Home gardeners and allotment holders need to cut green branches that are too thick for secateurs and often just out of reach. They want a two-handed bypass lopper with telescopic handles: short enough to hang in a shed, long enough to reach into a hedge or a small tree and to give more leverage on the thickest wood.

The user should be able to set any length in the range with both hands still on the grips, without tools, and without catches that snag on twigs. The set length has to stay put when the tool is pushed into a hedge or dragged out of it. When the wood gives way the handles must stop softly, with the knuckles well apart.

The tool lives outdoors in use and in a damp shed between seasons. It meets rain, sap, grit and the odd drop of oil. Users lay branches wherever the jaws happen to catch them, and they lean on the handles. It is a cheap product sold on price, so the number of costly operations matters more than refinement. Processes and suppliers are open.

| Need | Target or limit |
|---|---|
| Yearly volume | 60,000 |
| Length stored, jaws shut | 700 mm at most |
| Length at full reach, jaws shut | 800 mm at least |
| Green branch | up to 25 mm |
| Hand force, any length | 200 N on each grip, nothing stays bent |
| Push or pull along a set handle | 300 N without slipping |
| Gap between grips, jaws shut | 80 mm at least |
| Mass | 1.5 kg at most |
| Life | 10,000 cuts in 25 mm wood |

## Design

**What 200 N does at full reach**

The worst case is a thick branch cut with the handles fully out. I place the middle of the grip 464 mm from the pivot when stored and 677 mm when extended. A 25 mm branch seated in the hook has its centre about 32 mm from the pivot.

- Cutting force: 200 × 464 / 32 = 2.9 kN stored, 200 × 677 / 32 = 4.2 kN extended. I reckon on about 3 kN for 25 mm green wood, so the thickest branches call for some extension.
- Pivot: cutting force plus hand force, 4.4 kN.
- Where the jaw enters the handle, 80 mm behind the pivot: 200 N × 597 mm = 119 N m.

**Choices that shape the tool**

| Question | Chosen | Alternative | Why it loses |
|---|---|---|---|
| Leverage | one plain pivot | geared or linked jaws | more force when short, but extra pivots and mass; the handles must extend anyway |
| Length lock | twist wedge inside the tubes | spring button in a row of holes | only fixed steps, and a thumb must leave the grip |
| Length lock | the same | lever clamp at the tube's mouth | a hand must leave the grip, and the lever catches twigs |
| Jaw in handle | tang wedged in plastic half sleeves | bare tang pressed into the tube | a flat edge in a round bore touches only at its corners |

**Jaws thick enough for their tangs**

Tang and hook set the jaw thickness. At 17 × 5.5 mm the tang's bending stress is 119,400 / (5.5 × 17² / 6) = 451 MPa. At 4.5 mm it would be 551 MPa, high for repeated loading, and the hook's throat would also see over a fifth more. Both jaws are therefore 5.5 mm C45, hardened, with the tangs tempered softer. The stretched outer edge of each tang runs on without a shoulder, and its sheared rim is ground off.

A 5.5 mm blade wedges in wood, so its outer face is ground away at 4° from 12 mm beyond the pivot, clear of the bolt's head. The bevel is 22°, honed at 30°, on that face only. The flat face can then pass close to the hook.

The hook's throat has a 13 mm radius, so a 25 mm branch seats in it. Its concave edge is milled, because every cut stretches it and a torn blanked edge would start cracks.

A thick branch caught at the hook's tip loads the throat hardest. Blade and hook then press along a line about 42 mm from the pivot and as far from the throat, so at full reach the throat takes about 200 N × 677 mm = 135 N m. It is 16 mm deep: 135,400 / (5.5 × 16² / 6) = 577 MPa, which the tight curve and the pull raise to about 830 MPa. The hook is tempered to 42 HRC, where C45 yields at roughly 1,200 MPa. Steel this hard can crack from the hydrogen that zinc plating leaves in it, so the hook is baked straight after plating. At 11 mm deep it would slip round a branch more easily, but see about 1,550 MPa and stay bent.

**A pivot that does not work its nut loose**

The bolt has a 9.88 mm ground shoulder, pressed 4 mm into the hook's 9.85 mm bore. The blade turns on the same shoulder. Shear there is 4,400 N / 76.7 mm² = 57 MPa, and the M8 thread lies outside the shear plane. Bolt and nut turn with the hook, so opening and closing does not drag on the nut.

**Stopping softly**

A rubber bumper stands on the hook's inner edge between two 19 mm washers. The blade's shank meets the front washer, centred 58 mm behind the pivot, with the handles 16° apart. A cranked post holds the stack and passes 1.5 mm above the blade. I estimate a 2 J jolt, taken in about 3 mm.

**Two tubes and their overlap**

The inner tube is 22 × 1.5 mm. At the tang's end the moment is 200 N × 517 mm = 103 N m, which gives 223 MPa against 355 MPa yield. A 1 mm wall would see 312 MPa, with little left for a harder lean.

The outer tube is 26 × 0.8 mm and sees about 150 MPa at the rear bearing. A nylon collar in its mouth is the front bearing, and an acetal sleeve on the inner tube's end is the rear one. Nylon would swell by more than the rear bearing's 0.3 mm of play; acetal takes up about 0.1 mm when soaked. Travel is 213 mm, until the sleeve meets a bead rolled into the outer tube. That leaves 79 mm of tube in tube.

**Locking at any length**

A steel pin stands 0.8 mm off the inner tube's axis. A ring with an equally offset bore turns on it, dragged round by the outer tube. With the offsets cancelled, the tubes slide. Twisting the grip adds them up, and the ring wedges the outer tube against the rear bearing. First touch comes 21° from the released stop, and the hand tightens about 25° further at nominal sizes. The wedge bites when friction exceeds 0.8 / (12.2 − 3.5) = 0.09. The two locks face opposite ways, so that each cut bears on the sleeve and spares the ring.

**Materials and processes at 60,000 a year**

| Pieces | Material | Process | What it asks of the shape |
|---|---|---|---|
| Blade, hook | C45 | blanked, hook's concave edge milled, hardened, ground; blade coated black, hook zinc plated and baked | one strip thickness, rounded corners, grinding stock |
| Pivot bolt | 23MnB4 | cold headed, thread rolled, hardened, shoulder ground, zinc plated | no undercuts |
| Lock pin | C10C | cold headed, knurled, zinc plated | no undercuts |
| Bumper post | DC01 | stamped and cranked, zinc plated | soft strip, webs no thinner than the strip |
| Bumper washers | C45 | stamped, hardened, zinc plated | slot that passes the crank |
| Bumper | EPDM | compression moulded | rounded edges |
| Tubes | S355 | sawn, powder coated outside; inner drilled, outer beaded at assembly | room for the coat in sliding fits |
| Tang sleeves, lock bases | PA6-GF30 | injection moulded | ribs in place of lumps |
| Ferrules, collars | PA6 | injection moulded | even walls |
| Guide sleeves, lock rings | acetal | injection moulded | gates off the gripping faces |
| Grips | TPE | injection moulded over a core | shallow ribs that strip |

Bought: M8 lock nut, M8 washer, 4 mm rivet and four 4 × 22 mm spring pins.

**Order of assembly**

1. Thread washer, bumper and washer on the post; rivet it to the hook.
2. Pass the bolt through the blade, press it into the hook, add washer and nut.
3. On each inner tube fit the guide sleeve and lock base, pin the base, then add the ring and lock pin.
4. Slide on the collar and outer tube; roll the bead and dimple the collar in.
5. Add tang sleeves and ferrule, press the handle onto its tang and drive the pin from below.
6. Push on the grips.

**Check against the brief**

| Target | Verdict |
|---|---|
| Stored length, 700 mm at most | met: about 595 mm |
| Full reach, 800 mm at least | met: about 805 mm |
| 25 mm green branch | to be tested: 2.9 to 4.2 kN available |
| 200 N a grip, nothing stays bent | to be tested at full reach, with a thick branch at the hook's tip and seated deep: about 830 MPa expected in the throat, against 1,200 MPa yield |
| 300 N along a set handle | missed in an oily bore, estimated 260 to 290 N; to be tested dry and wet, pulling on the grip, which must not creep along its tube |
| Any length, hands on grips | continuous over 213 mm; to be tested: the grip's hold on a wet tube at the 3 N m twist |
| Grip gap, 80 mm at least | met at first touch: 114 mm; about 93 mm with the rubber 3 mm down, but not shown under a sustained full push |
| Mass, 1.5 kg at most | to be weighed: about 1.49 kg at nominal sizes, before coating |
| 10,000 cuts | to be tested; the hook's throat decides it |
| Rain, sap, grit, oil, damp shed | open: the tubes' bores are bare steel and can rust, and EPDM swells in oil. The bores need a coating that the lock can grip, the bumper an oil-resistant rubber such as chloroprene; neither is in the model yet. The lock needs a trial with sap and grit |
| Low price | not costed; prices must be asked for before release, first for the hook's milling, grinding and baking |

The mass is the price of bending strength: the four tubes weigh 887 g, the jaws 377 g, the grips 77 g and the rest 144 g, 1,485 g in all. Thinner inner tubes would lose most of their margin, so they are kept short instead, at 310 mm. Inner tubes as long as the outer ones, 420 mm, would reach about 915 mm but add 2 × 110 × 0.76 = 167 g, for about 1.65 kg. Coating and thick tube walls can use up the 15 g that are left, so the finished tool must be weighed. Walls 2% over size already add 18 g, so the tubes' order must set a greatest weight per metre, still to be worked out. The lock needs about an eighth of a turn with average parts and more in the widest tube. When wet it has little to spare. To hold 300 N in oil, pin and ring need a smaller offset, which presses harder for the same twist; how small must be worked out for the widest tube, as the grip then turns further, and a pull in an oily bore must show the 300 N. The root of the rolled bead may come close to yield, so it needs a bending test. The rubber needs a squeeze test, since no steel stop backs it up: it must bear a sustained full push at any length and keep the grips 80 mm apart.

I have yet to put the smaller offset, the bores' coating and the oil-resistant rubber into the model that follows. They hold up the release.

design.py (build123d, millimetres) builds the pieces and their assembly, and ends with product, the parts list, where each made piece names the folder of its shop programs. Its other words: bodies: what moves as one, the first standing still; joins: how the copies of a body hold; joints: a tree, each at 0 in the pose drawn; holds_by: the pair that keeps a setting, or hand, or load; flexible: thin and springy; stops: copies that meet at the end of a range; order: each copy with the way it comes from, and how far; show: about six seconds of the product at work; stands: false if it is held, hung or bolted down; set: formed after fitting; yearly: how many are made in a year; spec: the ratings, loads, sizes and flows of such a product.

FILE: design.py
import math

from build123d import *


BLADE_ANGLE, HOOK_ANGLE = -5.9, -40.3
SHUT, WIDE = -18.4, 144.5  # the hook's swing, until the bumper meets the blade's land or the rivet its back
DRAWN_OUT = 126

# Tubes
INNER_D, INNER_WALL, INNER_L = 22, 1.5, 310
OUTER_D, OUTER_WALL, OUTER_L = 26, 0.8, 420
INNER_BORE, OUTER_BORE = INNER_D - 2 * INNER_WALL, OUTER_D - 2 * OUTER_WALL
BEAD_AT, BEAD_R, BEAD_DEPTH, BEAD_BLEND = 59, 3.5, 0.6, 2
DIMPLE_AT, DIMPLE_R, DIMPLE_DEPTH, DIMPLE_SPREAD = 10, 1, 0.4, 60  # two, under the outer tube, hold the collar
PIN_D, PIN_BORE, PIN_SLIT = 4, 2.4, 0.5  # spring pins ISO 8752 fix tang and lock base in the inner tube
TIGHT = 0.1  # on the diameter of plastic pieces that are pressed
DRAFT = 0.6

# Jaws: origin on the pivot, z = 0 the faces that shear, tangs toward -x
JAW_T = 5.5  # both jaws are ground from one strip and take the same sleeve
THIN_FROM, THIN_WAY, THIN_ANGLE = 12, -70, 4  # beyond the bolt's head the blade's outer face is ground thinner toward the edge
PIVOT_D, HOOK_BORE, PIVOT_SINK = 10, 9.85, 10.3  # the blade's reamed hole, the hook's ground one and its lead-in
HANDLE_OFFSET, FERRULE_AT, NECK_L, NECK_R = 15.5, 80, 5.5, 20
TANG_L, TANG_W, TANG_TAPER, TANG_PIN_AT = 80, 17, 0.4, 8.5  # the taper wedges the sleeve into the tube
EDGE_R, EDGE_STOCK = 45, 0.6  # the blank's sheared rim is ground away
BEVEL, HONE = (22, 0.4), (30, 0)  # on the blade's outer face: angle, and how far beyond the edge it runs out
BEVEL_FROM, BEVEL_TO = 236, 330  # their sweep about the edge's centre

# Bumper: rubber between two washers, on a T-headed post; its frame lies on the hook's seat, with +y toward the rivet
SEAT_AT, SEAT_TILT = (-59.5, -1), 12
POST_T, POST_W, POST_TAB, POST_HEAD_W, POST_HEAD_L = 2, 9.5, 17, 12.5, 2
CRANK, CRANK_AT, CRANK_ANGLE, CRANK_R = 4, 1.5, 45, 2  # sets the bumper in line with the jaws, its post clear of the blade
RIVET_D, RIVET_HOLE, RIVET_AT, RIVET_HEAD_D, RIVET_HEAD_H = 4, 4.1, 8, 7, 2.4
BUMPER_D, BUMPER_H, BUMPER_R, BUMPER_RECESS = 22, 12, 0.6, 1.4
DISC_D, DISC_T, DISC_PLAY, DISC_PROUD = 19, 2, 0.2, 0.3  # the washers are drawn 0.3 into the rubber, which they squeeze
DISC_SLOT = (POST_W + 2 * DISC_PLAY, POST_T + CRANK + 2 * DISC_PLAY, 0.6)  # passes over the crank
STEM_L = BUMPER_H + 2 * DISC_PROUD

# Pivot: the bolt's shoulder is pressed into the hook, and the nut draws the jaws together; thread M8 x 1.25, washer ISO 7089, nut ISO 7040
THREAD_D, THREAD_PITCH, THREAD_L, BOLT_L = 8, 1.25, 11.5, 23
SHOULDER_D, SHOULDER_L, SHOULDER_CONE = HOOK_BORE + 0.03, 2 * JAW_T - 1.5, 1.1  # the coated blade turns on it with 0.08 of play
ROLL_D = THREAD_D - 0.65 * THREAD_PITCH
HEX_AF, HEAD_D, HEAD_H, HEAD_CHAMFER = 13, 15, 5.3, 0.8  # bolt head
WASHER_D, WASHER_BORE, WASHER_T = 16, 8.4, 1.6
NUT_HEX_H, NUT_H, NUT_CROWN_D = 6.8, 9.2, 12.2

# Handle pieces: z runs along the handle toward the grip, x is up
FERRULE_D, FERRULE_L, FERRULE_WALL, FERRULE_R = 25.5, 13, 2, 2.5
FERRULE_BORE, SLOT_T, SLOT_W, SLOT_FLARE = INNER_D + 0.2, JAW_T + 0.2, TANG_W + 1.1, 10  # the flare of the jaw's neck shuts it in
FERRULE_HOLE = PIN_D + 0.5  # the tang's pin is driven in from below
SLEEVE_L, SLEEVE_WALL, SLEEVE_RIM, SLEEVE_SLIT = TANG_L - FERRULE_WALL, 1.8, 1, 0.6
SLEEVE_POCKETS, POCKET_W, POCKET_DEPTH = 6, 2.7, 5.5
COLLAR_D, COLLAR_L = 27, 8
BUSH_L, BUSH_BORE = 14, INNER_D + 0.4  # the front bearing; pressed in, it has 0.25 of play on the powder coat
GUIDE_D, GUIDE_BORE, GUIDE_L, GUIDE_LIP = OUTER_BORE - 0.3, INNER_D + 0.15, 19, 1  # the rear bearing and pull-out stop

# Twist lock: the ring turns with the outer tube on an offset steel pin, and wedges that tube against the guide sleeve
PLUG_L, PLUG_WALL, PLUG_POCKETS, PLUG_PIN_AT, PLUG_CORE = 37, 2.4, 3, 30, 6
FLANGE_D, FLANGE_T = GUIDE_D - 0.4, 1.5
CAM_D, CAM_L, CAM_SEAT, CAM_HEAD_D, CAM_HEAD_H, CAM_CHAMFER = 7, 12, 27, 12, 2.5, 0.5
CAM_OFFSET, CAM_PLAY = 0.8, 0.2  # the throw takes up the play of the widest tube on the smallest mouldings
CAM_TURN = 20  # points the tightened wedge along the hand's push, so that a cut bears on the guide sleeve and spares the ring
PEG_D, PEG_H, PEG_AT = 3.5, 3, 7.6
RING_L, RING_D, RING_WALL, RING_SPOKES, SHOE_ANGLE = CAM_L - 0.4, OUTER_BORE - 0.2, 1.5, 7, 110
ARM_GAP, PIP_R, PIP_ANGLE, ARM_SPRING = 4, 2, 160, 0.4  # the pips stand this much over size; the tube closes the arms
BITE = 2 * math.degrees(math.asin((OUTER_BORE - GUIDE_D) / 4 / CAM_OFFSET))  # from centred to first touch; the hand tightens 25 degrees on
RELEASE = 10  # from centred back to the peg
TWIST = BITE + RELEASE

# Grip: z runs from its mouth; ribbed panels alternate with flutes
GRIP_L, GRIP_SEAT, GRIP_END_R, GRIP_TURN = 122, 118, 5, 10
GRIP_SHAPE = [(0, 29), (12, 29.6), (28, 31.5), (45, 33.4), (62, 34), (80, 33), (100, 30.2), (112, 32), (121, 34)]  # (z, diameter)
GRIP_BORE, VENT_D = OUTER_D - 1.5, 3  # drawn as moulded, and stretched over the tube; the vent lets the handle breathe as it slides
GRIP_RINGS, GRIP_RING_R = (6, 11.5), 0.5
PANELS, GROOVES, GROOVE_PITCH, GROOVE_MID, GROOVE_W = 4, 27, 2.65, 56, 1
GROOVE_FLOOR, GROOVE_SAG = 15.3, 0.8
FLUTE_R, FLUTE_FLOOR, FLUTE_FROM, FLUTE_TO = 3.5, 15.2, 15, 100

# Places along a handle, from the ferrule's face
TUBE_AT = FERRULE_WALL + SLEEVE_RIM
LOCK_AT = TUBE_AT + INNER_L + GUIDE_LIP
INNER_HOLES = (TANG_PIN_AT - TUBE_AT, LOCK_AT - PLUG_PIN_AT - TUBE_AT)
COLLAR_AT = FERRULE_L + DRAWN_OUT
OUTER_AT = COLLAR_AT + COLLAR_L
GRIP_AT = OUTER_AT + OUTER_L - GRIP_SEAT
BEAD_CENTRE = OUTER_D / 2 + BEAD_R - BEAD_DEPTH
BEAD_FLANK = math.sqrt((BEAD_R + OUTER_WALL) ** 2 - (BEAD_CENTRE - GUIDE_D / 2) ** 2)
STILL_OUT = LOCK_AT - GUIDE_L - OUTER_AT - BEAD_AT - BEAD_FLANK  # until the guide sleeve meets the bead

UP = (Align.CENTER, Align.CENTER, Align.MIN)
SEAT = Pos(*SEAT_AT) * Rot(0, 0, SEAT_TILT)
CAM = Rot(0, 0, CAM_TURN) * Pos(CAM_OFFSET, 0)
ACROSS = Rot(0, 90, 0)


def on_seat(x, y):
    return tuple((SEAT * Pos(x, y)).position)[:2]


def tang_half(z):
    """Half the tang's width, z behind the ferrule's face."""
    return TANG_W / 2 - z * math.tan(math.radians(TANG_TAPER))


def tang(middle):
    """Corners (x, y, radius) of a tang, out along its upper edge and back along its lower one."""
    edge = [(TANG_L, tang_half(TANG_L) - 1.5, 2.5), (TANG_L - 4, tang_half(TANG_L - 4), 2.5), (-NECK_L, tang_half(-NECK_L), NECK_R)]
    return [(-FERRULE_AT - z, middle + y, r) for z, y, r in edge[::-1]] + [(-FERRULE_AT - z, middle - y, r) for z, y, r in edge]


def tang_hole(side):
    return -FERRULE_AT - TANG_PIN_AT, side * HANDLE_OFFSET


# Outlines as corners (x, y, radius)
HOOK_OUTLINE = [
    *tang(HANDLE_OFFSET), (*on_seat(-8, 0), 1.5), (*on_seat(22, 0), 20),
    (23, -34.9, 50), (67, -11.5, 45), (75.5, 11.5, 3), (70.5, 15.5, 2.5), (54.5, -8, 43), (23, -11, 13), (16, 11.5, 20)]
BLADE_OUTLINE = [
    *tang(-HANDLE_OFFSET), (-3.5, -11.5, 15), (36, -46.5, EDGE_R), (68.5, -12, 1),
    (-3.5, 14, 30), (-40, -0.5, 20), (-66.5, 3.5, 2.5)]


def post_outline(stem):
    """Corners of the bumper post: a round-ended tab, a stem of the given length and its head."""
    half = [(POST_W / 2, POST_TAB, POST_W / 2 - 0.1), (POST_W / 2, -stem, 0.4), (POST_HEAD_W / 2, -stem, 0.4), (POST_HEAD_W / 2, -stem - POST_HEAD_L, 1)]
    return [(-x, y, r) for x, y, r in half] + half[::-1]


def outline(corners):
    """A face through corners (x, y, radius)."""
    with BuildSketch() as sketch:
        with BuildLine():
            FilletPolyline([c[:2] for c in corners], radius=[c[2] for c in corners], close=True)
        make_face()
    return sketch.sketch


def edge_centre():
    arcs = outline(BLADE_OUTLINE).edges().filter_by(GeomType.CIRCLE)
    return arcs.sort_by(SortBy.RADIUS)[-1].arc_center


def make_blade():
    centre, rise = edge_centre(), JAW_T + 1
    with BuildPart() as blade:
        with BuildSketch():
            add(outline(BLADE_OUTLINE))
            Circle(PIVOT_D / 2, mode=Mode.SUBTRACT)
            with Locations(tang_hole(-1)):
                Circle(PIN_D / 2, mode=Mode.SUBTRACT)
        extrude(amount=JAW_T, dir=(0, 0, -1))
        split(bisect_by=Plane(Rot(0, 0, THIN_WAY) * Pos(THIN_FROM, 0, -JAW_T) * Rot(0, -THIN_ANGLE, 0)))
        with BuildSketch(Plane(Pos(centre) * Rot(0, 0, BEVEL_FROM) * Rot(90, 0, 0))):
            for angle, beyond in (BEVEL, HONE):
                with Locations((EDGE_R - EDGE_STOCK + beyond, 0)):
                    Polygon((0, 0), (-rise / math.tan(math.radians(angle)), -rise), (3, -rise), (3, 0), align=None)
        revolve(axis=Axis(centre, (0, 0, 1)), revolution_arc=BEVEL_TO - BEVEL_FROM, mode=Mode.SUBTRACT)
    return blade.part


def make_hook():
    with BuildPart() as hook:
        with BuildSketch():
            add(outline(HOOK_OUTLINE))
            with Locations(on_seat(0, RIVET_AT)):
                Circle(RIVET_HOLE / 2, mode=Mode.SUBTRACT)
            with Locations(tang_hole(1)):
                Circle(PIN_D / 2, mode=Mode.SUBTRACT)
        extrude(amount=JAW_T, dir=(0, 0, 1))
        with Locations(Rot(180, 0, 0)):
            CounterSinkHole(HOOK_BORE / 2, PIVOT_SINK / 2, counter_sink_angle=90)
    return hook.part


def hexagon(height):
    """A chamfered 13 mm hexagon standing on z = 0."""
    with BuildPart() as head:
        Cylinder(HEAD_D / 2, height, align=UP)
        chamfer(head.edges().filter_by(GeomType.CIRCLE), HEAD_CHAMFER)
        with BuildSketch():
            RegularPolygon(HEX_AF / 2, 6, major_radius=False)
        extrude(amount=height, mode=Mode.INTERSECT)
    return head.part


def shank(thread_d):
    """The bolt's half section (r, z), from under the head to the tip."""
    start = THREAD_L - BOLT_L
    thread = [(ROLL_D / 2, start), (thread_d / 2, start)] if thread_d > ROLL_D else []
    return [(SHOULDER_D / 2, 0), (SHOULDER_D / 2, -SHOULDER_L), (ROLL_D / 2, -SHOULDER_L - SHOULDER_CONE), *thread,
            (thread_d / 2, 0.6 - BOLT_L), (ROLL_D / 2 - 0.3, -BOLT_L), (0, -BOLT_L)]


def make_pivot_bolt():
    with BuildPart() as bolt:
        add(hexagon(HEAD_H))
        with BuildSketch(Plane.XZ):
            Polygon((0, 0), *shank(THREAD_D), align=None)
        revolve(axis=Axis.Z)
    return bolt.part


def make_washer():
    with BuildPart() as washer:
        Cylinder(WASHER_D / 2, WASHER_T, align=UP)
        Hole(WASHER_BORE / 2)
    return washer.part


def make_lock_nut():
    with BuildPart() as nut:
        Cylinder(NUT_CROWN_D / 2, NUT_H, align=UP)
        fillet(nut.edges().sort_by(Axis.Z)[-1], 1)
        add(hexagon(NUT_HEX_H))
        Hole(THREAD_D / 2)
    return nut.part


def make_rivet():
    grip = JAW_T + POST_T
    with BuildPart() as rivet:
        with BuildSketch(Plane.XZ):
            with BuildLine():
                Polyline((RIVET_HEAD_D / 2, 0), (RIVET_D / 2, 0), (RIVET_D / 2, -grip), (RIVET_HEAD_D / 2, -grip))
                TangentArc((0, RIVET_HEAD_H), (RIVET_HEAD_D / 2, 0), tangent=(1, 0))
                TangentArc((0, -grip - RIVET_HEAD_H), (RIVET_HEAD_D / 2, -grip), tangent=(1, 0))
                Line((0, RIVET_HEAD_H), (0, -grip - RIVET_HEAD_H))
            make_face()
        revolve(axis=Axis.Z)
    return rivet.part


def make_bumper_post():
    foot = CRANK_AT + CRANK / math.tan(math.radians(CRANK_ANGLE))
    with BuildPart() as post:
        with BuildSketch(Plane.YZ):
            with BuildLine():
                FilletPolyline((POST_TAB + 1, POST_T / 2), (-CRANK_AT, POST_T / 2), (-foot, POST_T / 2 - CRANK),
                               (-STEM_L - POST_HEAD_L - 1, POST_T / 2 - CRANK), radius=CRANK_R + POST_T / 2)
                offset(amount=POST_T / 2)
            make_face()
        extrude(amount=POST_HEAD_W, both=True)
        with BuildSketch():
            add(outline(post_outline(STEM_L)))
            with Locations((0, RIVET_AT)):
                Circle(RIVET_HOLE / 2, mode=Mode.SUBTRACT)
        extrude(amount=CRANK + POST_T, both=True, mode=Mode.INTERSECT)
    return post.part


def make_bumper():
    with BuildPart() as bumper:
        Cylinder(BUMPER_D / 2, BUMPER_H, align=UP)
        fillet(bumper.edges().filter_by(GeomType.CIRCLE), BUMPER_R)
        with Locations((0, 0, 0), (0, 0, BUMPER_H)):
            Cylinder(DISC_D / 2 - DISC_PLAY, 2 * BUMPER_RECESS, mode=Mode.SUBTRACT)
        with BuildSketch():
            with Locations((0, CRANK / 2)):
                RectangleRounded(*DISC_SLOT)
        extrude(amount=BUMPER_H, mode=Mode.SUBTRACT)
    return bumper.part


def make_bumper_washer():
    with BuildPart() as washer:
        with BuildSketch():
            Circle(DISC_D / 2)
            with Locations((0, CRANK / 2)):
                RectangleRounded(*DISC_SLOT, mode=Mode.SUBTRACT)
        extrude(amount=DISC_T)
    return washer.part


def make_ferrule():
    with BuildPart() as ferrule:
        Cone(FERRULE_D / 2 - 0.25, FERRULE_D / 2, FERRULE_L, align=UP)
        fillet(ferrule.edges().sort_by(Axis.Z)[0], FERRULE_R)
        with BuildSketch(Plane.XY.offset(FERRULE_WALL)):
            Circle(FERRULE_BORE / 2)
        extrude(amount=FERRULE_L, taper=-DRAFT, mode=Mode.SUBTRACT)
        fillet(ferrule.edges(Select.LAST).filter_by(GeomType.CIRCLE).sort_by(Axis.Z)[0], 0.5)
        with BuildSketch(Plane.YZ):
            Trapezoid(SLOT_W, FERRULE_WALL, 90 - SLOT_FLARE, align=(Align.CENTER, Align.MIN))
        extrude(amount=SLOT_T / 2, both=True, mode=Mode.SUBTRACT)
        with Locations(Pos(-FERRULE_D / 2, 0, TANG_PIN_AT) * ACROSS):
            Cylinder(FERRULE_HOLE / 2, FERRULE_D / 2, mode=Mode.SUBTRACT)
    return ferrule.part


def make_tang_sleeve():
    """One of two halves: its channel takes an edge of the tang and spreads the load over the tube's wall."""
    radius, pitch = (INNER_BORE + TIGHT) / 2, (SLEEVE_L - 2 * SLEEVE_WALL) / SLEEVE_POCKETS
    floor = Pos(0, tang_half(FERRULE_WALL) - TIGHT / 2) * Rot(90 + TANG_TAPER, 0, 0)
    with BuildPart() as pockets:
        with BuildSketch(Plane.XZ):
            with Locations((0, SLEEVE_L / 2)):
                with GridLocations(JAW_T + 2 * SLEEVE_WALL + POCKET_W, pitch, 2, SLEEVE_POCKETS):
                    RectangleRounded(POCKET_W, pitch - SLEEVE_WALL, 0.8)
        extrude(amount=-POCKET_DEPTH, taper=DRAFT)
        Cylinder(radius - SLEEVE_WALL, SLEEVE_L, align=UP, mode=Mode.INTERSECT)
    with BuildPart() as sleeve:
        Cylinder(radius, SLEEVE_L, align=UP)
        chamfer(sleeve.edges().sort_by(Axis.Z)[-1], 0.8)
        Cylinder(INNER_D / 2, SLEEVE_RIM, align=UP)
        chamfer(sleeve.edges().filter_by(GeomType.CIRCLE).sort_by(Axis.Z)[0], 0.4)
        split(bisect_by=Plane.XZ.offset(-SLEEVE_SLIT / 2), keep=Keep.BOTTOM)
        with BuildSketch(Plane(floor)):
            Rectangle(JAW_T - TIGHT, 3 * SLEEVE_L)
        extrude(amount=radius, taper=-DRAFT, mode=Mode.SUBTRACT)
        mouth = sleeve.faces().sort_by(Axis.Z)[0]
        chamfer(mouth.edges().filter_by(GeomType.LINE).filter_by(lambda e: e.center().Y > 1), 0.2, 2.5, reference=mouth)
        add(pockets, mode=Mode.SUBTRACT)
        with Locations(Pos(0, 0, TANG_PIN_AT - FERRULE_WALL) * ACROSS):
            Hole(PIN_D / 2)
    return sleeve.part


def tube(d, bore, length):
    with BuildPart() as plain:
        Cylinder(d / 2, length, align=UP)
        Hole(bore / 2)
    return plain.part


def make_spring_pin():
    with BuildPart() as pin:
        Cylinder(PIN_D / 2, INNER_D)
        chamfer(pin.edges().filter_by(GeomType.CIRCLE), 0.5, 0.2)
        Hole(PIN_BORE / 2)
        with Locations((0, PIN_D / 2)):
            Box(PIN_SLIT, PIN_D, INNER_D, mode=Mode.SUBTRACT)
    return pin.part


def make_inner_tube():
    with BuildPart() as inner:
        add(tube(INNER_D, INNER_BORE, INNER_L))
        with Locations(*[Pos(0, 0, z) * ACROSS for z in INNER_HOLES]):
            Hole(PIN_D / 2)
    return inner.part


def make_outer_tube():
    centres = [Rot(0, 0, side * DIMPLE_SPREAD / 2) * Pos(DIMPLE_DEPTH - DIMPLE_R - OUTER_D / 2, 0, DIMPLE_AT) for side in (1, -1)]
    with BuildPart() as outer:
        with Locations(*centres):
            Sphere(DIMPLE_R + OUTER_WALL)
        Cylinder(OUTER_D / 2 - OUTER_WALL / 2, OUTER_L, align=UP, mode=Mode.INTERSECT)
        with BuildSketch(Plane.XZ) as wall:
            with Locations((BEAD_CENTRE, BEAD_AT)):
                Circle(BEAD_R + OUTER_WALL)
            Rectangle(OUTER_D / 2, OUTER_L, align=Align.MIN, mode=Mode.INTERSECT)
            with Locations((OUTER_BORE / 2, 0)):
                Rectangle(OUTER_WALL, OUTER_L, align=Align.MIN)
            with Locations((BEAD_CENTRE, BEAD_AT)):
                Circle(BEAD_R, mode=Mode.SUBTRACT)
            fillet([v for v in wall.vertices() if 0.5 < abs(v.Y - BEAD_AT) < BEAD_R], BEAD_BLEND)
        revolve(axis=Axis.Z)
        with Locations(*centres):
            Sphere(DIMPLE_R, mode=Mode.SUBTRACT)
    return outer.part


def make_collar():
    with BuildPart() as collar:
        Cylinder(COLLAR_D / 2, COLLAR_L, align=UP)
        fillet(collar.edges().sort_by(Axis.Z)[0], 0.8)
        Cylinder((OUTER_BORE + TIGHT / 2) / 2, COLLAR_L + BUSH_L, align=UP)
        chamfer(collar.edges().sort_by(Axis.Z)[-1], 0.4)
        with Locations((0, 0, COLLAR_L + DIMPLE_AT)):
            Torus(OUTER_D / 2 + DIMPLE_R - DIMPLE_DEPTH, DIMPLE_R + OUTER_WALL, mode=Mode.SUBTRACT)
        Hole(BUSH_BORE / 2)
    return collar.part


def make_guide_sleeve():
    """Snug on the inner tube's powder coat; the lock base shuts its lip in against the tube's end."""
    with BuildPart() as guide:
        Cylinder(GUIDE_D / 2, GUIDE_L, align=UP)
        chamfer(guide.edges().sort_by(Axis.Z)[-1], 0.3)
        Cylinder(GUIDE_BORE / 2, GUIDE_L - GUIDE_LIP, align=UP, mode=Mode.SUBTRACT)
        Hole(INNER_BORE / 2 + 0.2)
    return guide.part

def make_lock_base():
    """A ribbed plug that holds the lock pin off centre, with a flange and a peg that limits the ring's turn."""
    radius, pitch = (INNER_BORE + TIGHT) / 2, (PLUG_L - GUIDE_LIP - PLUG_WALL) / PLUG_POCKETS
    cross = Pos(0, 0, -PLUG_PIN_AT) * ACROSS
    with BuildPart() as base:
        with Locations((0, 0, -PLUG_L / 2)):
            Cylinder(radius, PLUG_L)
        for side in (Plane.YZ, Plane.YZ.rotated((0, 0, 180))):
            with BuildSketch(side.offset(PLUG_WALL / 2)):
                with Locations((0, -(PLUG_L + GUIDE_LIP) / 2)):
                    with GridLocations(0, pitch, 1, PLUG_POCKETS):
                        Rectangle(INNER_D, pitch - PLUG_WALL)
            extrude(amount=radius, taper=-DRAFT, mode=Mode.SUBTRACT)
        with Locations(CAM * Pos(0, 0, -PLUG_L / 2)):
            Cylinder(CAM_D / 2 + PLUG_WALL, PLUG_L)
        with Locations(cross):
            Box(pitch, PIN_D + 2 * PLUG_WALL, INNER_BORE - 3)
        chamfer(base.faces().sort_by(Axis.Z)[0].edges(), 0.8)
        Cylinder(FLANGE_D / 2, FLANGE_T, align=UP)
        with Locations(CAM * Pos(0, 0, FLANGE_T)):
            Hole((CAM_D - TIGHT / 2) / 2, CAM_SEAT)
            Hole(PLUG_CORE / 2)
            with PolarLocations(PEG_AT, 1, SHOE_ANGLE + 90 + RELEASE + math.degrees(math.asin((PEG_D + RING_WALL) / 2 / PEG_AT))):
                Cylinder(PEG_D / 2, PEG_H, align=UP)
        with Locations(cross):
            Hole(PIN_D / 2)
    return base.part


def make_lock_pin():
    """Its knurled end is pressed to the bottom of its seat in the lock base."""
    with BuildPart() as pin:
        with Locations((0, 0, -CAM_SEAT - CAM_L)):
            Cylinder(CAM_D / 2, CAM_SEAT + CAM_L, align=UP)
        Cylinder(CAM_HEAD_D / 2, CAM_HEAD_H, align=UP)
        chamfer([pin.edges().sort_by(Axis.Z)[end] for end in (0, -1)], CAM_CHAMFER)
    return pin.part

def make_lock_ring():
    """A spoked shoe takes the wedge's force."""
    rim = Rot(0, 0, SHOE_ANGLE) * Pos((OUTER_BORE - RING_D) / 2, 0)
    pin = Pos(CAM_OFFSET, 0) * Rot(0, 0, SHOE_ANGLE)
    with BuildPart() as ring:
        with Locations(rim):
            Cone(RING_D / 2, RING_D / 2 - RING_L / 2 * math.tan(math.radians(DRAFT)), RING_L / 2, align=UP)
        chamfer(ring.edges().sort_by(Axis.Z)[-1], 0.4)
        mirror(about=Plane.XY)
        with Locations(*[Rot(0, 0, SHOE_ANGLE + side * PIP_ANGLE) * Pos(OUTER_BORE / 2 + ARM_SPRING - PIP_R, 0) for side in (1, -1)]):
            Sphere(PIP_R)
        with BuildSketch() as pockets:
            with Locations(rim):
                Circle(RING_D / 2 - RING_WALL)
                Rectangle(OUTER_D, ARM_GAP, align=(Align.MAX, Align.CENTER))
            with Locations(pin):
                Circle((CAM_D + CAM_PLAY) / 2 + RING_WALL, mode=Mode.SUBTRACT)
                with PolarLocations(0, RING_SPOKES, -90, 180, endpoint=True):
                    Rectangle(OUTER_D, RING_WALL, align=(Align.MIN, Align.CENTER), mode=Mode.SUBTRACT)
            fillet(pockets.vertices(), 0.4)
        extrude(amount=RING_L / 2, both=True, taper=-DRAFT, mode=Mode.SUBTRACT)
        with Locations(pin * Pos(-CAM_PLAY / 2, 0)):
            Hole((CAM_D + CAM_PLAY) / 2)
    return ring.part


def make_grip():
    side = [(d / 2, z) for z, d in GRIP_SHAPE]
    with BuildPart() as grip:
        with BuildSketch(Plane.XZ) as section:
            with BuildLine():
                Spline(side)
                TangentArc((0, GRIP_L), side[-1], tangent=(1, 0))
                Polyline((0, GRIP_L), (0, 0), side[0])
            make_face()
            fillet(section.vertices().sort_by(Axis.X)[-1], GRIP_END_R)
            with Locations(*[(side[1][0], z) for z in GRIP_RINGS]):
                Circle(GRIP_RING_R, mode=Mode.SUBTRACT)
        revolve(axis=Axis.Z)
        with Locations((0, 0, FLUTE_FROM)):
            with PolarLocations(FLUTE_FLOOR + FLUTE_R, PANELS, 180 / PANELS):
                Cylinder(FLUTE_R, FLUTE_TO - FLUTE_FROM, align=UP, mode=Mode.SUBTRACT)
        for panel in range(PANELS):
            with BuildSketch(Plane.XZ.rotated((0, 0, panel * 360 / PANELS))):
                for k in range(-(GROOVES // 2), GROOVES // 2 + 1):
                    with Locations((GROOVE_FLOOR - GROOVE_SAG * (2 * k / GROOVES) ** 2, GROOVE_MID + k * GROOVE_PITCH)):
                        Polygon((0, GROOVE_W / 2), (0, -GROOVE_W / 2), (2.5, -GROOVE_W), (2.5, GROOVE_W), align=None)
            extrude(amount=OUTER_D / 2, both=True, mode=Mode.SUBTRACT)
        Cylinder(GRIP_BORE / 2, GRIP_SEAT, align=UP, mode=Mode.SUBTRACT)
        Hole(VENT_D / 2)
    return grip.part


SHEAR_Z = max(d for z, d in GRIP_SHAPE) / 2 + JAW_T / 2
BLADE = Pos(0, 0, SHEAR_Z) * Rot(0, 0, BLADE_ANGLE)
HOOK = Pos(0, 0, SHEAR_Z) * Rot(0, 0, HOOK_ANGLE)
POST = HOOK * SEAT * Pos(0, 0, JAW_T)
STEM = POST * Pos(0, 0, POST_T / 2 - CRANK) * Rot(90, 0, 0)
HANDLES = [jaw * Pos(-FERRULE_AT, side * HANDLE_OFFSET, side * JAW_T / 2) * Rot(0, -90, 0) for jaw, side in ((BLADE, -1), (HOOK, 1))]
FLIPS = (0, 180)  # the hands push opposite ways, so the hook's lock faces the other way
BASES = [handle * Rot(0, 0, flip) for handle, flip in zip(HANDLES, FLIPS)]
RINGS = [base * CAM * Rot(0, 0, -BITE) * Pos(-CAM_OFFSET, 0) for base in BASES]
OUTERS = [ring * Rot(0, 0, BITE - CAM_TURN - flip) for ring, flip in zip(RINGS, FLIPS)]

if __name__ == "__main__":
    ferrule, sleeve, inner, spring_pin = make_ferrule(), make_tang_sleeve(), make_inner_tube(), make_spring_pin()
    guide, base, lock_pin, ring = make_guide_sleeve(), make_lock_base(), make_lock_pin(), make_lock_ring()
    collar, outer, grip, disc = make_collar(), make_outer_tube(), make_grip(), make_bumper_washer()
    assembly = Compound(children=[
        BLADE * make_blade(),  # Blade-1
        HOOK * make_hook(),  # Hook-1
        HOOK * Pos(0, 0, -JAW_T) * Rot(180, 0, 0) * make_pivot_bolt(),  # Pivot bolt-1
        HOOK * Pos(0, 0, JAW_T) * make_washer(),  # Washer-1
        HOOK * Pos(0, 0, JAW_T + WASHER_T) * make_lock_nut(),  # Lock nut-1
        POST * make_bumper_post(),  # Bumper post-1
        POST * Pos(0, RIVET_AT, POST_T) * make_rivet(),  # Rivet-1
        STEM * Pos(0, 0, DISC_PROUD) * make_bumper(),  # Bumper-1
        *[STEM * Pos(0, 0, z) * disc for z in (STEM_L - DISC_T, 0)],  # Bumper washer
        *[at * ferrule for at in HANDLES],  # Ferrule
        *[at * Pos(0, 0, FERRULE_WALL) * Rot(0, 0, half) * sleeve for half in (0, 180) for at in HANDLES],  # Tang sleeve
        *[at * Pos(0, 0, TUBE_AT) * inner for at in HANDLES],  # Inner tube
        *[at * Pos(0, 0, TUBE_AT + z) * ACROSS * spring_pin for z in INNER_HOLES for at in HANDLES],  # Spring pin
        *[at * Pos(0, 0, LOCK_AT - GUIDE_L) * guide for at in HANDLES],  # Guide sleeve
        *[at * Pos(0, 0, LOCK_AT) * base for at in BASES],  # Lock base
        *[at * CAM * Pos(0, 0, LOCK_AT + FLANGE_T + CAM_L) * lock_pin for at in BASES],  # Lock pin
        *[at * Pos(0, 0, LOCK_AT + FLANGE_T + CAM_L / 2) * ring for at in RINGS],  # Lock ring
        *[at * Pos(0, 0, COLLAR_AT) * collar for at in OUTERS],  # Collar
        *[at * Pos(0, 0, OUTER_AT) * outer for at in OUTERS],  # Outer tube
        *[at * Pos(0, 0, GRIP_AT) * Rot(0, 0, 180 / PANELS + side * GRIP_TURN) * grip for at, side in zip(OUTERS, (-1, 1))],  # Grip
    ])


def way(frame, x, y, z):
    return list((frame * Pos(x, y, z)).position - frame.position)


def handle_joints(n, jaw):
    along = way(HANDLES[n - 1], 0, 0, 1)
    pin = list((BASES[n - 1] * CAM * Pos(0, 0, LOCK_AT + FLANGE_T + CAM_L / 2)).position)
    return [
        {"name": f"twist {n}", "type": "hinge", "on": jaw, "moves": f"ring {n}", "at": pin, "axis": along, "range": [0, TWIST],
         "holds_by": [f"Lock ring-{n}", f"Outer tube-{n}"]},
        # once unlocked, the tube can also slip round the ring
        {"name": f"reach {n}", "type": "slide", "on": f"ring {n}", "moves": f"handle {n}", "at": pin, "axis": along,
         "range": [-DRAWN_OUT, STILL_OUT], "after": {f"twist {n}": TWIST}, "holds_by": [f"Lock ring-{n}", f"Outer tube-{n}"]}]


def handle_stops(n):
    return [
        {"joint": f"twist {n}", "at": 0, "between": [f"Outer tube-{n}", f"Guide sleeve-{n}"]},
        {"joint": f"twist {n}", "at": TWIST, "between": [f"Lock ring-{n}", f"Lock base-{n}"]},
        {"joint": f"reach {n}", "at": -DRAWN_OUT, "between": [f"Collar-{n}", f"Ferrule-{n}"]},
        {"joint": f"reach {n}", "at": STILL_OUT, "between": [f"Outer tube-{n}", f"Guide sleeve-{n}"]}]


def handle_joins(n, jaw):
    inner, base = f"Inner tube-{n}", f"Lock base-{n}"
    pressed = [
        (f"Spring pin-{n}", jaw), (f"Spring pin-{n}", inner), (f"Spring pin-{n + 2}", base), (f"Spring pin-{n + 2}", inner),
        (base, inner), (f"Lock pin-{n}", base), (f"Grip-{n}", f"Outer tube-{n}")]
    return [*([a, b, "press"] for a, b in pressed), [f"Collar-{n}", f"Outer tube-{n}", "crimp"]]


def handle_steps(n):
    back, front = (way(HANDLES[n - 1], 0, 0, z) for z in (1, -1))
    return [
        {"group": f"shaft {n}", "steps": [
            {"put": [f"Inner tube-{n}"]},
            {"put": [f"Guide sleeve-{n}"], "from": back, "travel": GUIDE_L + 5},
            {"put": [f"Lock base-{n}"], "from": back, "travel": PLUG_L + 5},
            {"put": [f"Spring pin-{n + 2}"], "from": [0, 0, -1], "travel": INNER_D + 5},
            {"put": [f"Lock ring-{n}"], "from": back, "travel": CAM_L},
            {"put": [f"Lock pin-{n}"], "from": back, "travel": CAM_SEAT + CAM_L + 5},
            {"put": [f"Collar-{n}"], "from": front, "travel": OUTER_AT + BUSH_L},
            {"put": [f"Outer tube-{n}"], "from": back, "travel": OUTER_L},
            {"put": [f"Tang sleeve-{n}", f"Tang sleeve-{n + 2}"], "from": front, "travel": SLEEVE_L + 5},
            {"put": [f"Ferrule-{n}"], "from": front, "travel": FERRULE_L + 5}]},
        {"put": [f"@shaft {n}"], "from": back, "travel": TANG_L + 5},
        {"put": [f"Spring pin-{n}"], "from": [0, 0, -1], "travel": FERRULE_D + 5},
        {"put": [f"Grip-{n}"], "from": back, "travel": GRIP_L}]


def fixed_to_tang(n):
    pieces = ("Ferrule", "Tang sleeve", "Spring pin", "Inner tube", "Guide sleeve", "Lock base", "Lock pin")
    return [*(f"{piece}-{n}" for piece in pieces), f"Tang sleeve-{n + 2}", f"Spring pin-{n + 2}"]


product = {
    "name": "Telescopic bypass lopper",
    "yearly": 60000,
    "pieces": {
        "Blade": {"folder": "blade", "material": "steel C45", "finish": "black paint"},  # resin-bonded PTFE
        "Hook": {"folder": "hook", "material": "steel C45", "finish": "zinc steel"},
        "Pivot bolt": {"folder": "pivot_bolt", "material": "bolt steel 23MnB4", "finish": "zinc steel",
                       "threads": [{"male": True, "d": THREAD_D, "pitch": THREAD_PITCH, "from": [0, 0, THREAD_L - BOLT_L], "to": [0, 0, -BOLT_L]}]},
        "Washer": {"bought": "ISO7089 M8"},
        "Lock nut": {"bought": "ISO7040 M8"},
        "Bumper post": {"folder": "bumper_post", "material": "steel DC01", "finish": "zinc steel"},
        "Rivet": {"bought": f"RIVET {RIVET_D}x{JAW_T + POST_T}"},
        "Bumper": {"folder": "bumper", "material": "rubber EPDM", "finish": "black rubber"},
        "Bumper washer": {"folder": "bumper_washer", "material": "steel C45", "finish": "zinc steel"},
        "Ferrule": {"folder": "ferrule", "material": "PA6", "finish": "black plastic"},
        "Tang sleeve": {"folder": "tang_sleeve", "material": "PA6-GF30", "finish": "black plastic"},
        "Inner tube": {"folder": "inner_tube", "material": "structural steel S355", "finish": "#c8380a paint"},
        "Spring pin": {"bought": f"spring pin ISO 8752 {PIN_D}x{INNER_D}", "material": "spring steel", "finish": "zinc steel"},
        "Guide sleeve": {"folder": "guide_sleeve", "material": "acetal (POM)", "finish": "black plastic"},
        "Lock base": {"folder": "lock_base", "material": "PA6-GF30", "finish": "black plastic"},
        "Lock pin": {"folder": "lock_pin", "material": "cold-heading steel C10C", "finish": "zinc steel"},
        "Lock ring": {"folder": "lock_ring", "material": "acetal (POM)", "finish": "black plastic", "flexible": True},
        "Collar": {"folder": "collar", "material": "PA6", "finish": "black plastic"},
        "Outer tube": {"folder": "outer_tube", "material": "structural steel S355", "finish": "#c8380a paint", "set": True},
        "Grip": {"folder": "grip", "material": "TPE", "finish": "black plastic"}},
    "bodies": {
        "blade": ["Blade-1", *fixed_to_tang(1)],
        "hook": ["Hook-1", "Pivot bolt-1", "Washer-1", "Lock nut-1", "Bumper post-1", "Rivet-1", "Bumper-1", "Bumper washer-1", "Bumper washer-2",
                 *fixed_to_tang(2)],
        **{f"ring {n}": [f"Lock ring-{n}"] for n in (1, 2)},
        **{f"handle {n}": [f"Outer tube-{n}", f"Collar-{n}", f"Grip-{n}"] for n in (1, 2)}},
    "joins": [["Pivot bolt-1", "Hook-1", "press"], *handle_joins(1, "Blade-1"), *handle_joins(2, "Hook-1")],
    "joints": [
        {"name": "open", "type": "hinge", "on": "blade", "moves": "hook", "at": [0, 0, SHEAR_Z], "axis": [0, 0, -1], "range": [SHUT, WIDE], "holds_by": ["Blade-1", "Hook-1"]},
        *handle_joints(1, "blade"), *handle_joints(2, "hook")],
    "stops": [
        {"joint": "open", "at": SHUT, "between": ["Bumper washer-1", "Blade-1"]},
        {"joint": "open", "at": WIDE, "between": ["Rivet-1", "Blade-1"]},
        *handle_stops(1), *handle_stops(2)],
    "order": [
        {"put": ["Hook-1"]},
        {"group": "buffer", "steps": [
            {"put": ["Bumper post-1"]},
            *({"put": [copy], "from": way(STEM, 0, 0, -1), "travel": STEM_L + POST_TAB + 5} for copy in ("Bumper washer-1", "Bumper-1", "Bumper washer-2"))]},
        {"put": ["@buffer"], "from": [0, 0, 1], "travel": BUMPER_D},
        {"put": ["Rivet-1"], "from": [0, 0, 1], "travel": 15},
        {"put": ["Blade-1"], "from": [0, 0, -1], "travel": 15},
        {"put": ["Pivot bolt-1"], "from": [0, 0, -1], "travel": BOLT_L + 5},
        {"put": ["Washer-1"], "from": [0, 0, 1], "travel": 15},
        {"put": ["Lock nut-1"], "from": [0, 0, 1], "travel": 15},
        *handle_steps(1), *handle_steps(2)],
    "show": [
        {"move": {"open": 35}, "seconds": 0.8},
        {"move": {"open": SHUT}, "seconds": 1},
        {"move": {"twist 1": TWIST, "twist 2": TWIST}, "seconds": 0.4},
        {"move": {"reach 1": 80, "reach 2": 80}, "seconds": 1.2},
        {"move": {"twist 1": 0, "twist 2": 0}, "seconds": 0.4},
        {"move": {"open": 35}, "seconds": 1},
        {"move": {"open": SHUT}, "seconds": 1.2}],
    "stands": False,
    "spec": {"grams": 1500, "loads": [
        {"joint": "open", "newtons": 200},
        {"joint": "open", "newton_metres": 136},  # the same hands with the handles drawn right out
        *({"joint": f"reach {n}", "newtons": 300} for n in (1, 2)),
        *({"joint": f"twist {n}", "newton_metres": 3} for n in (1, 2))]}}
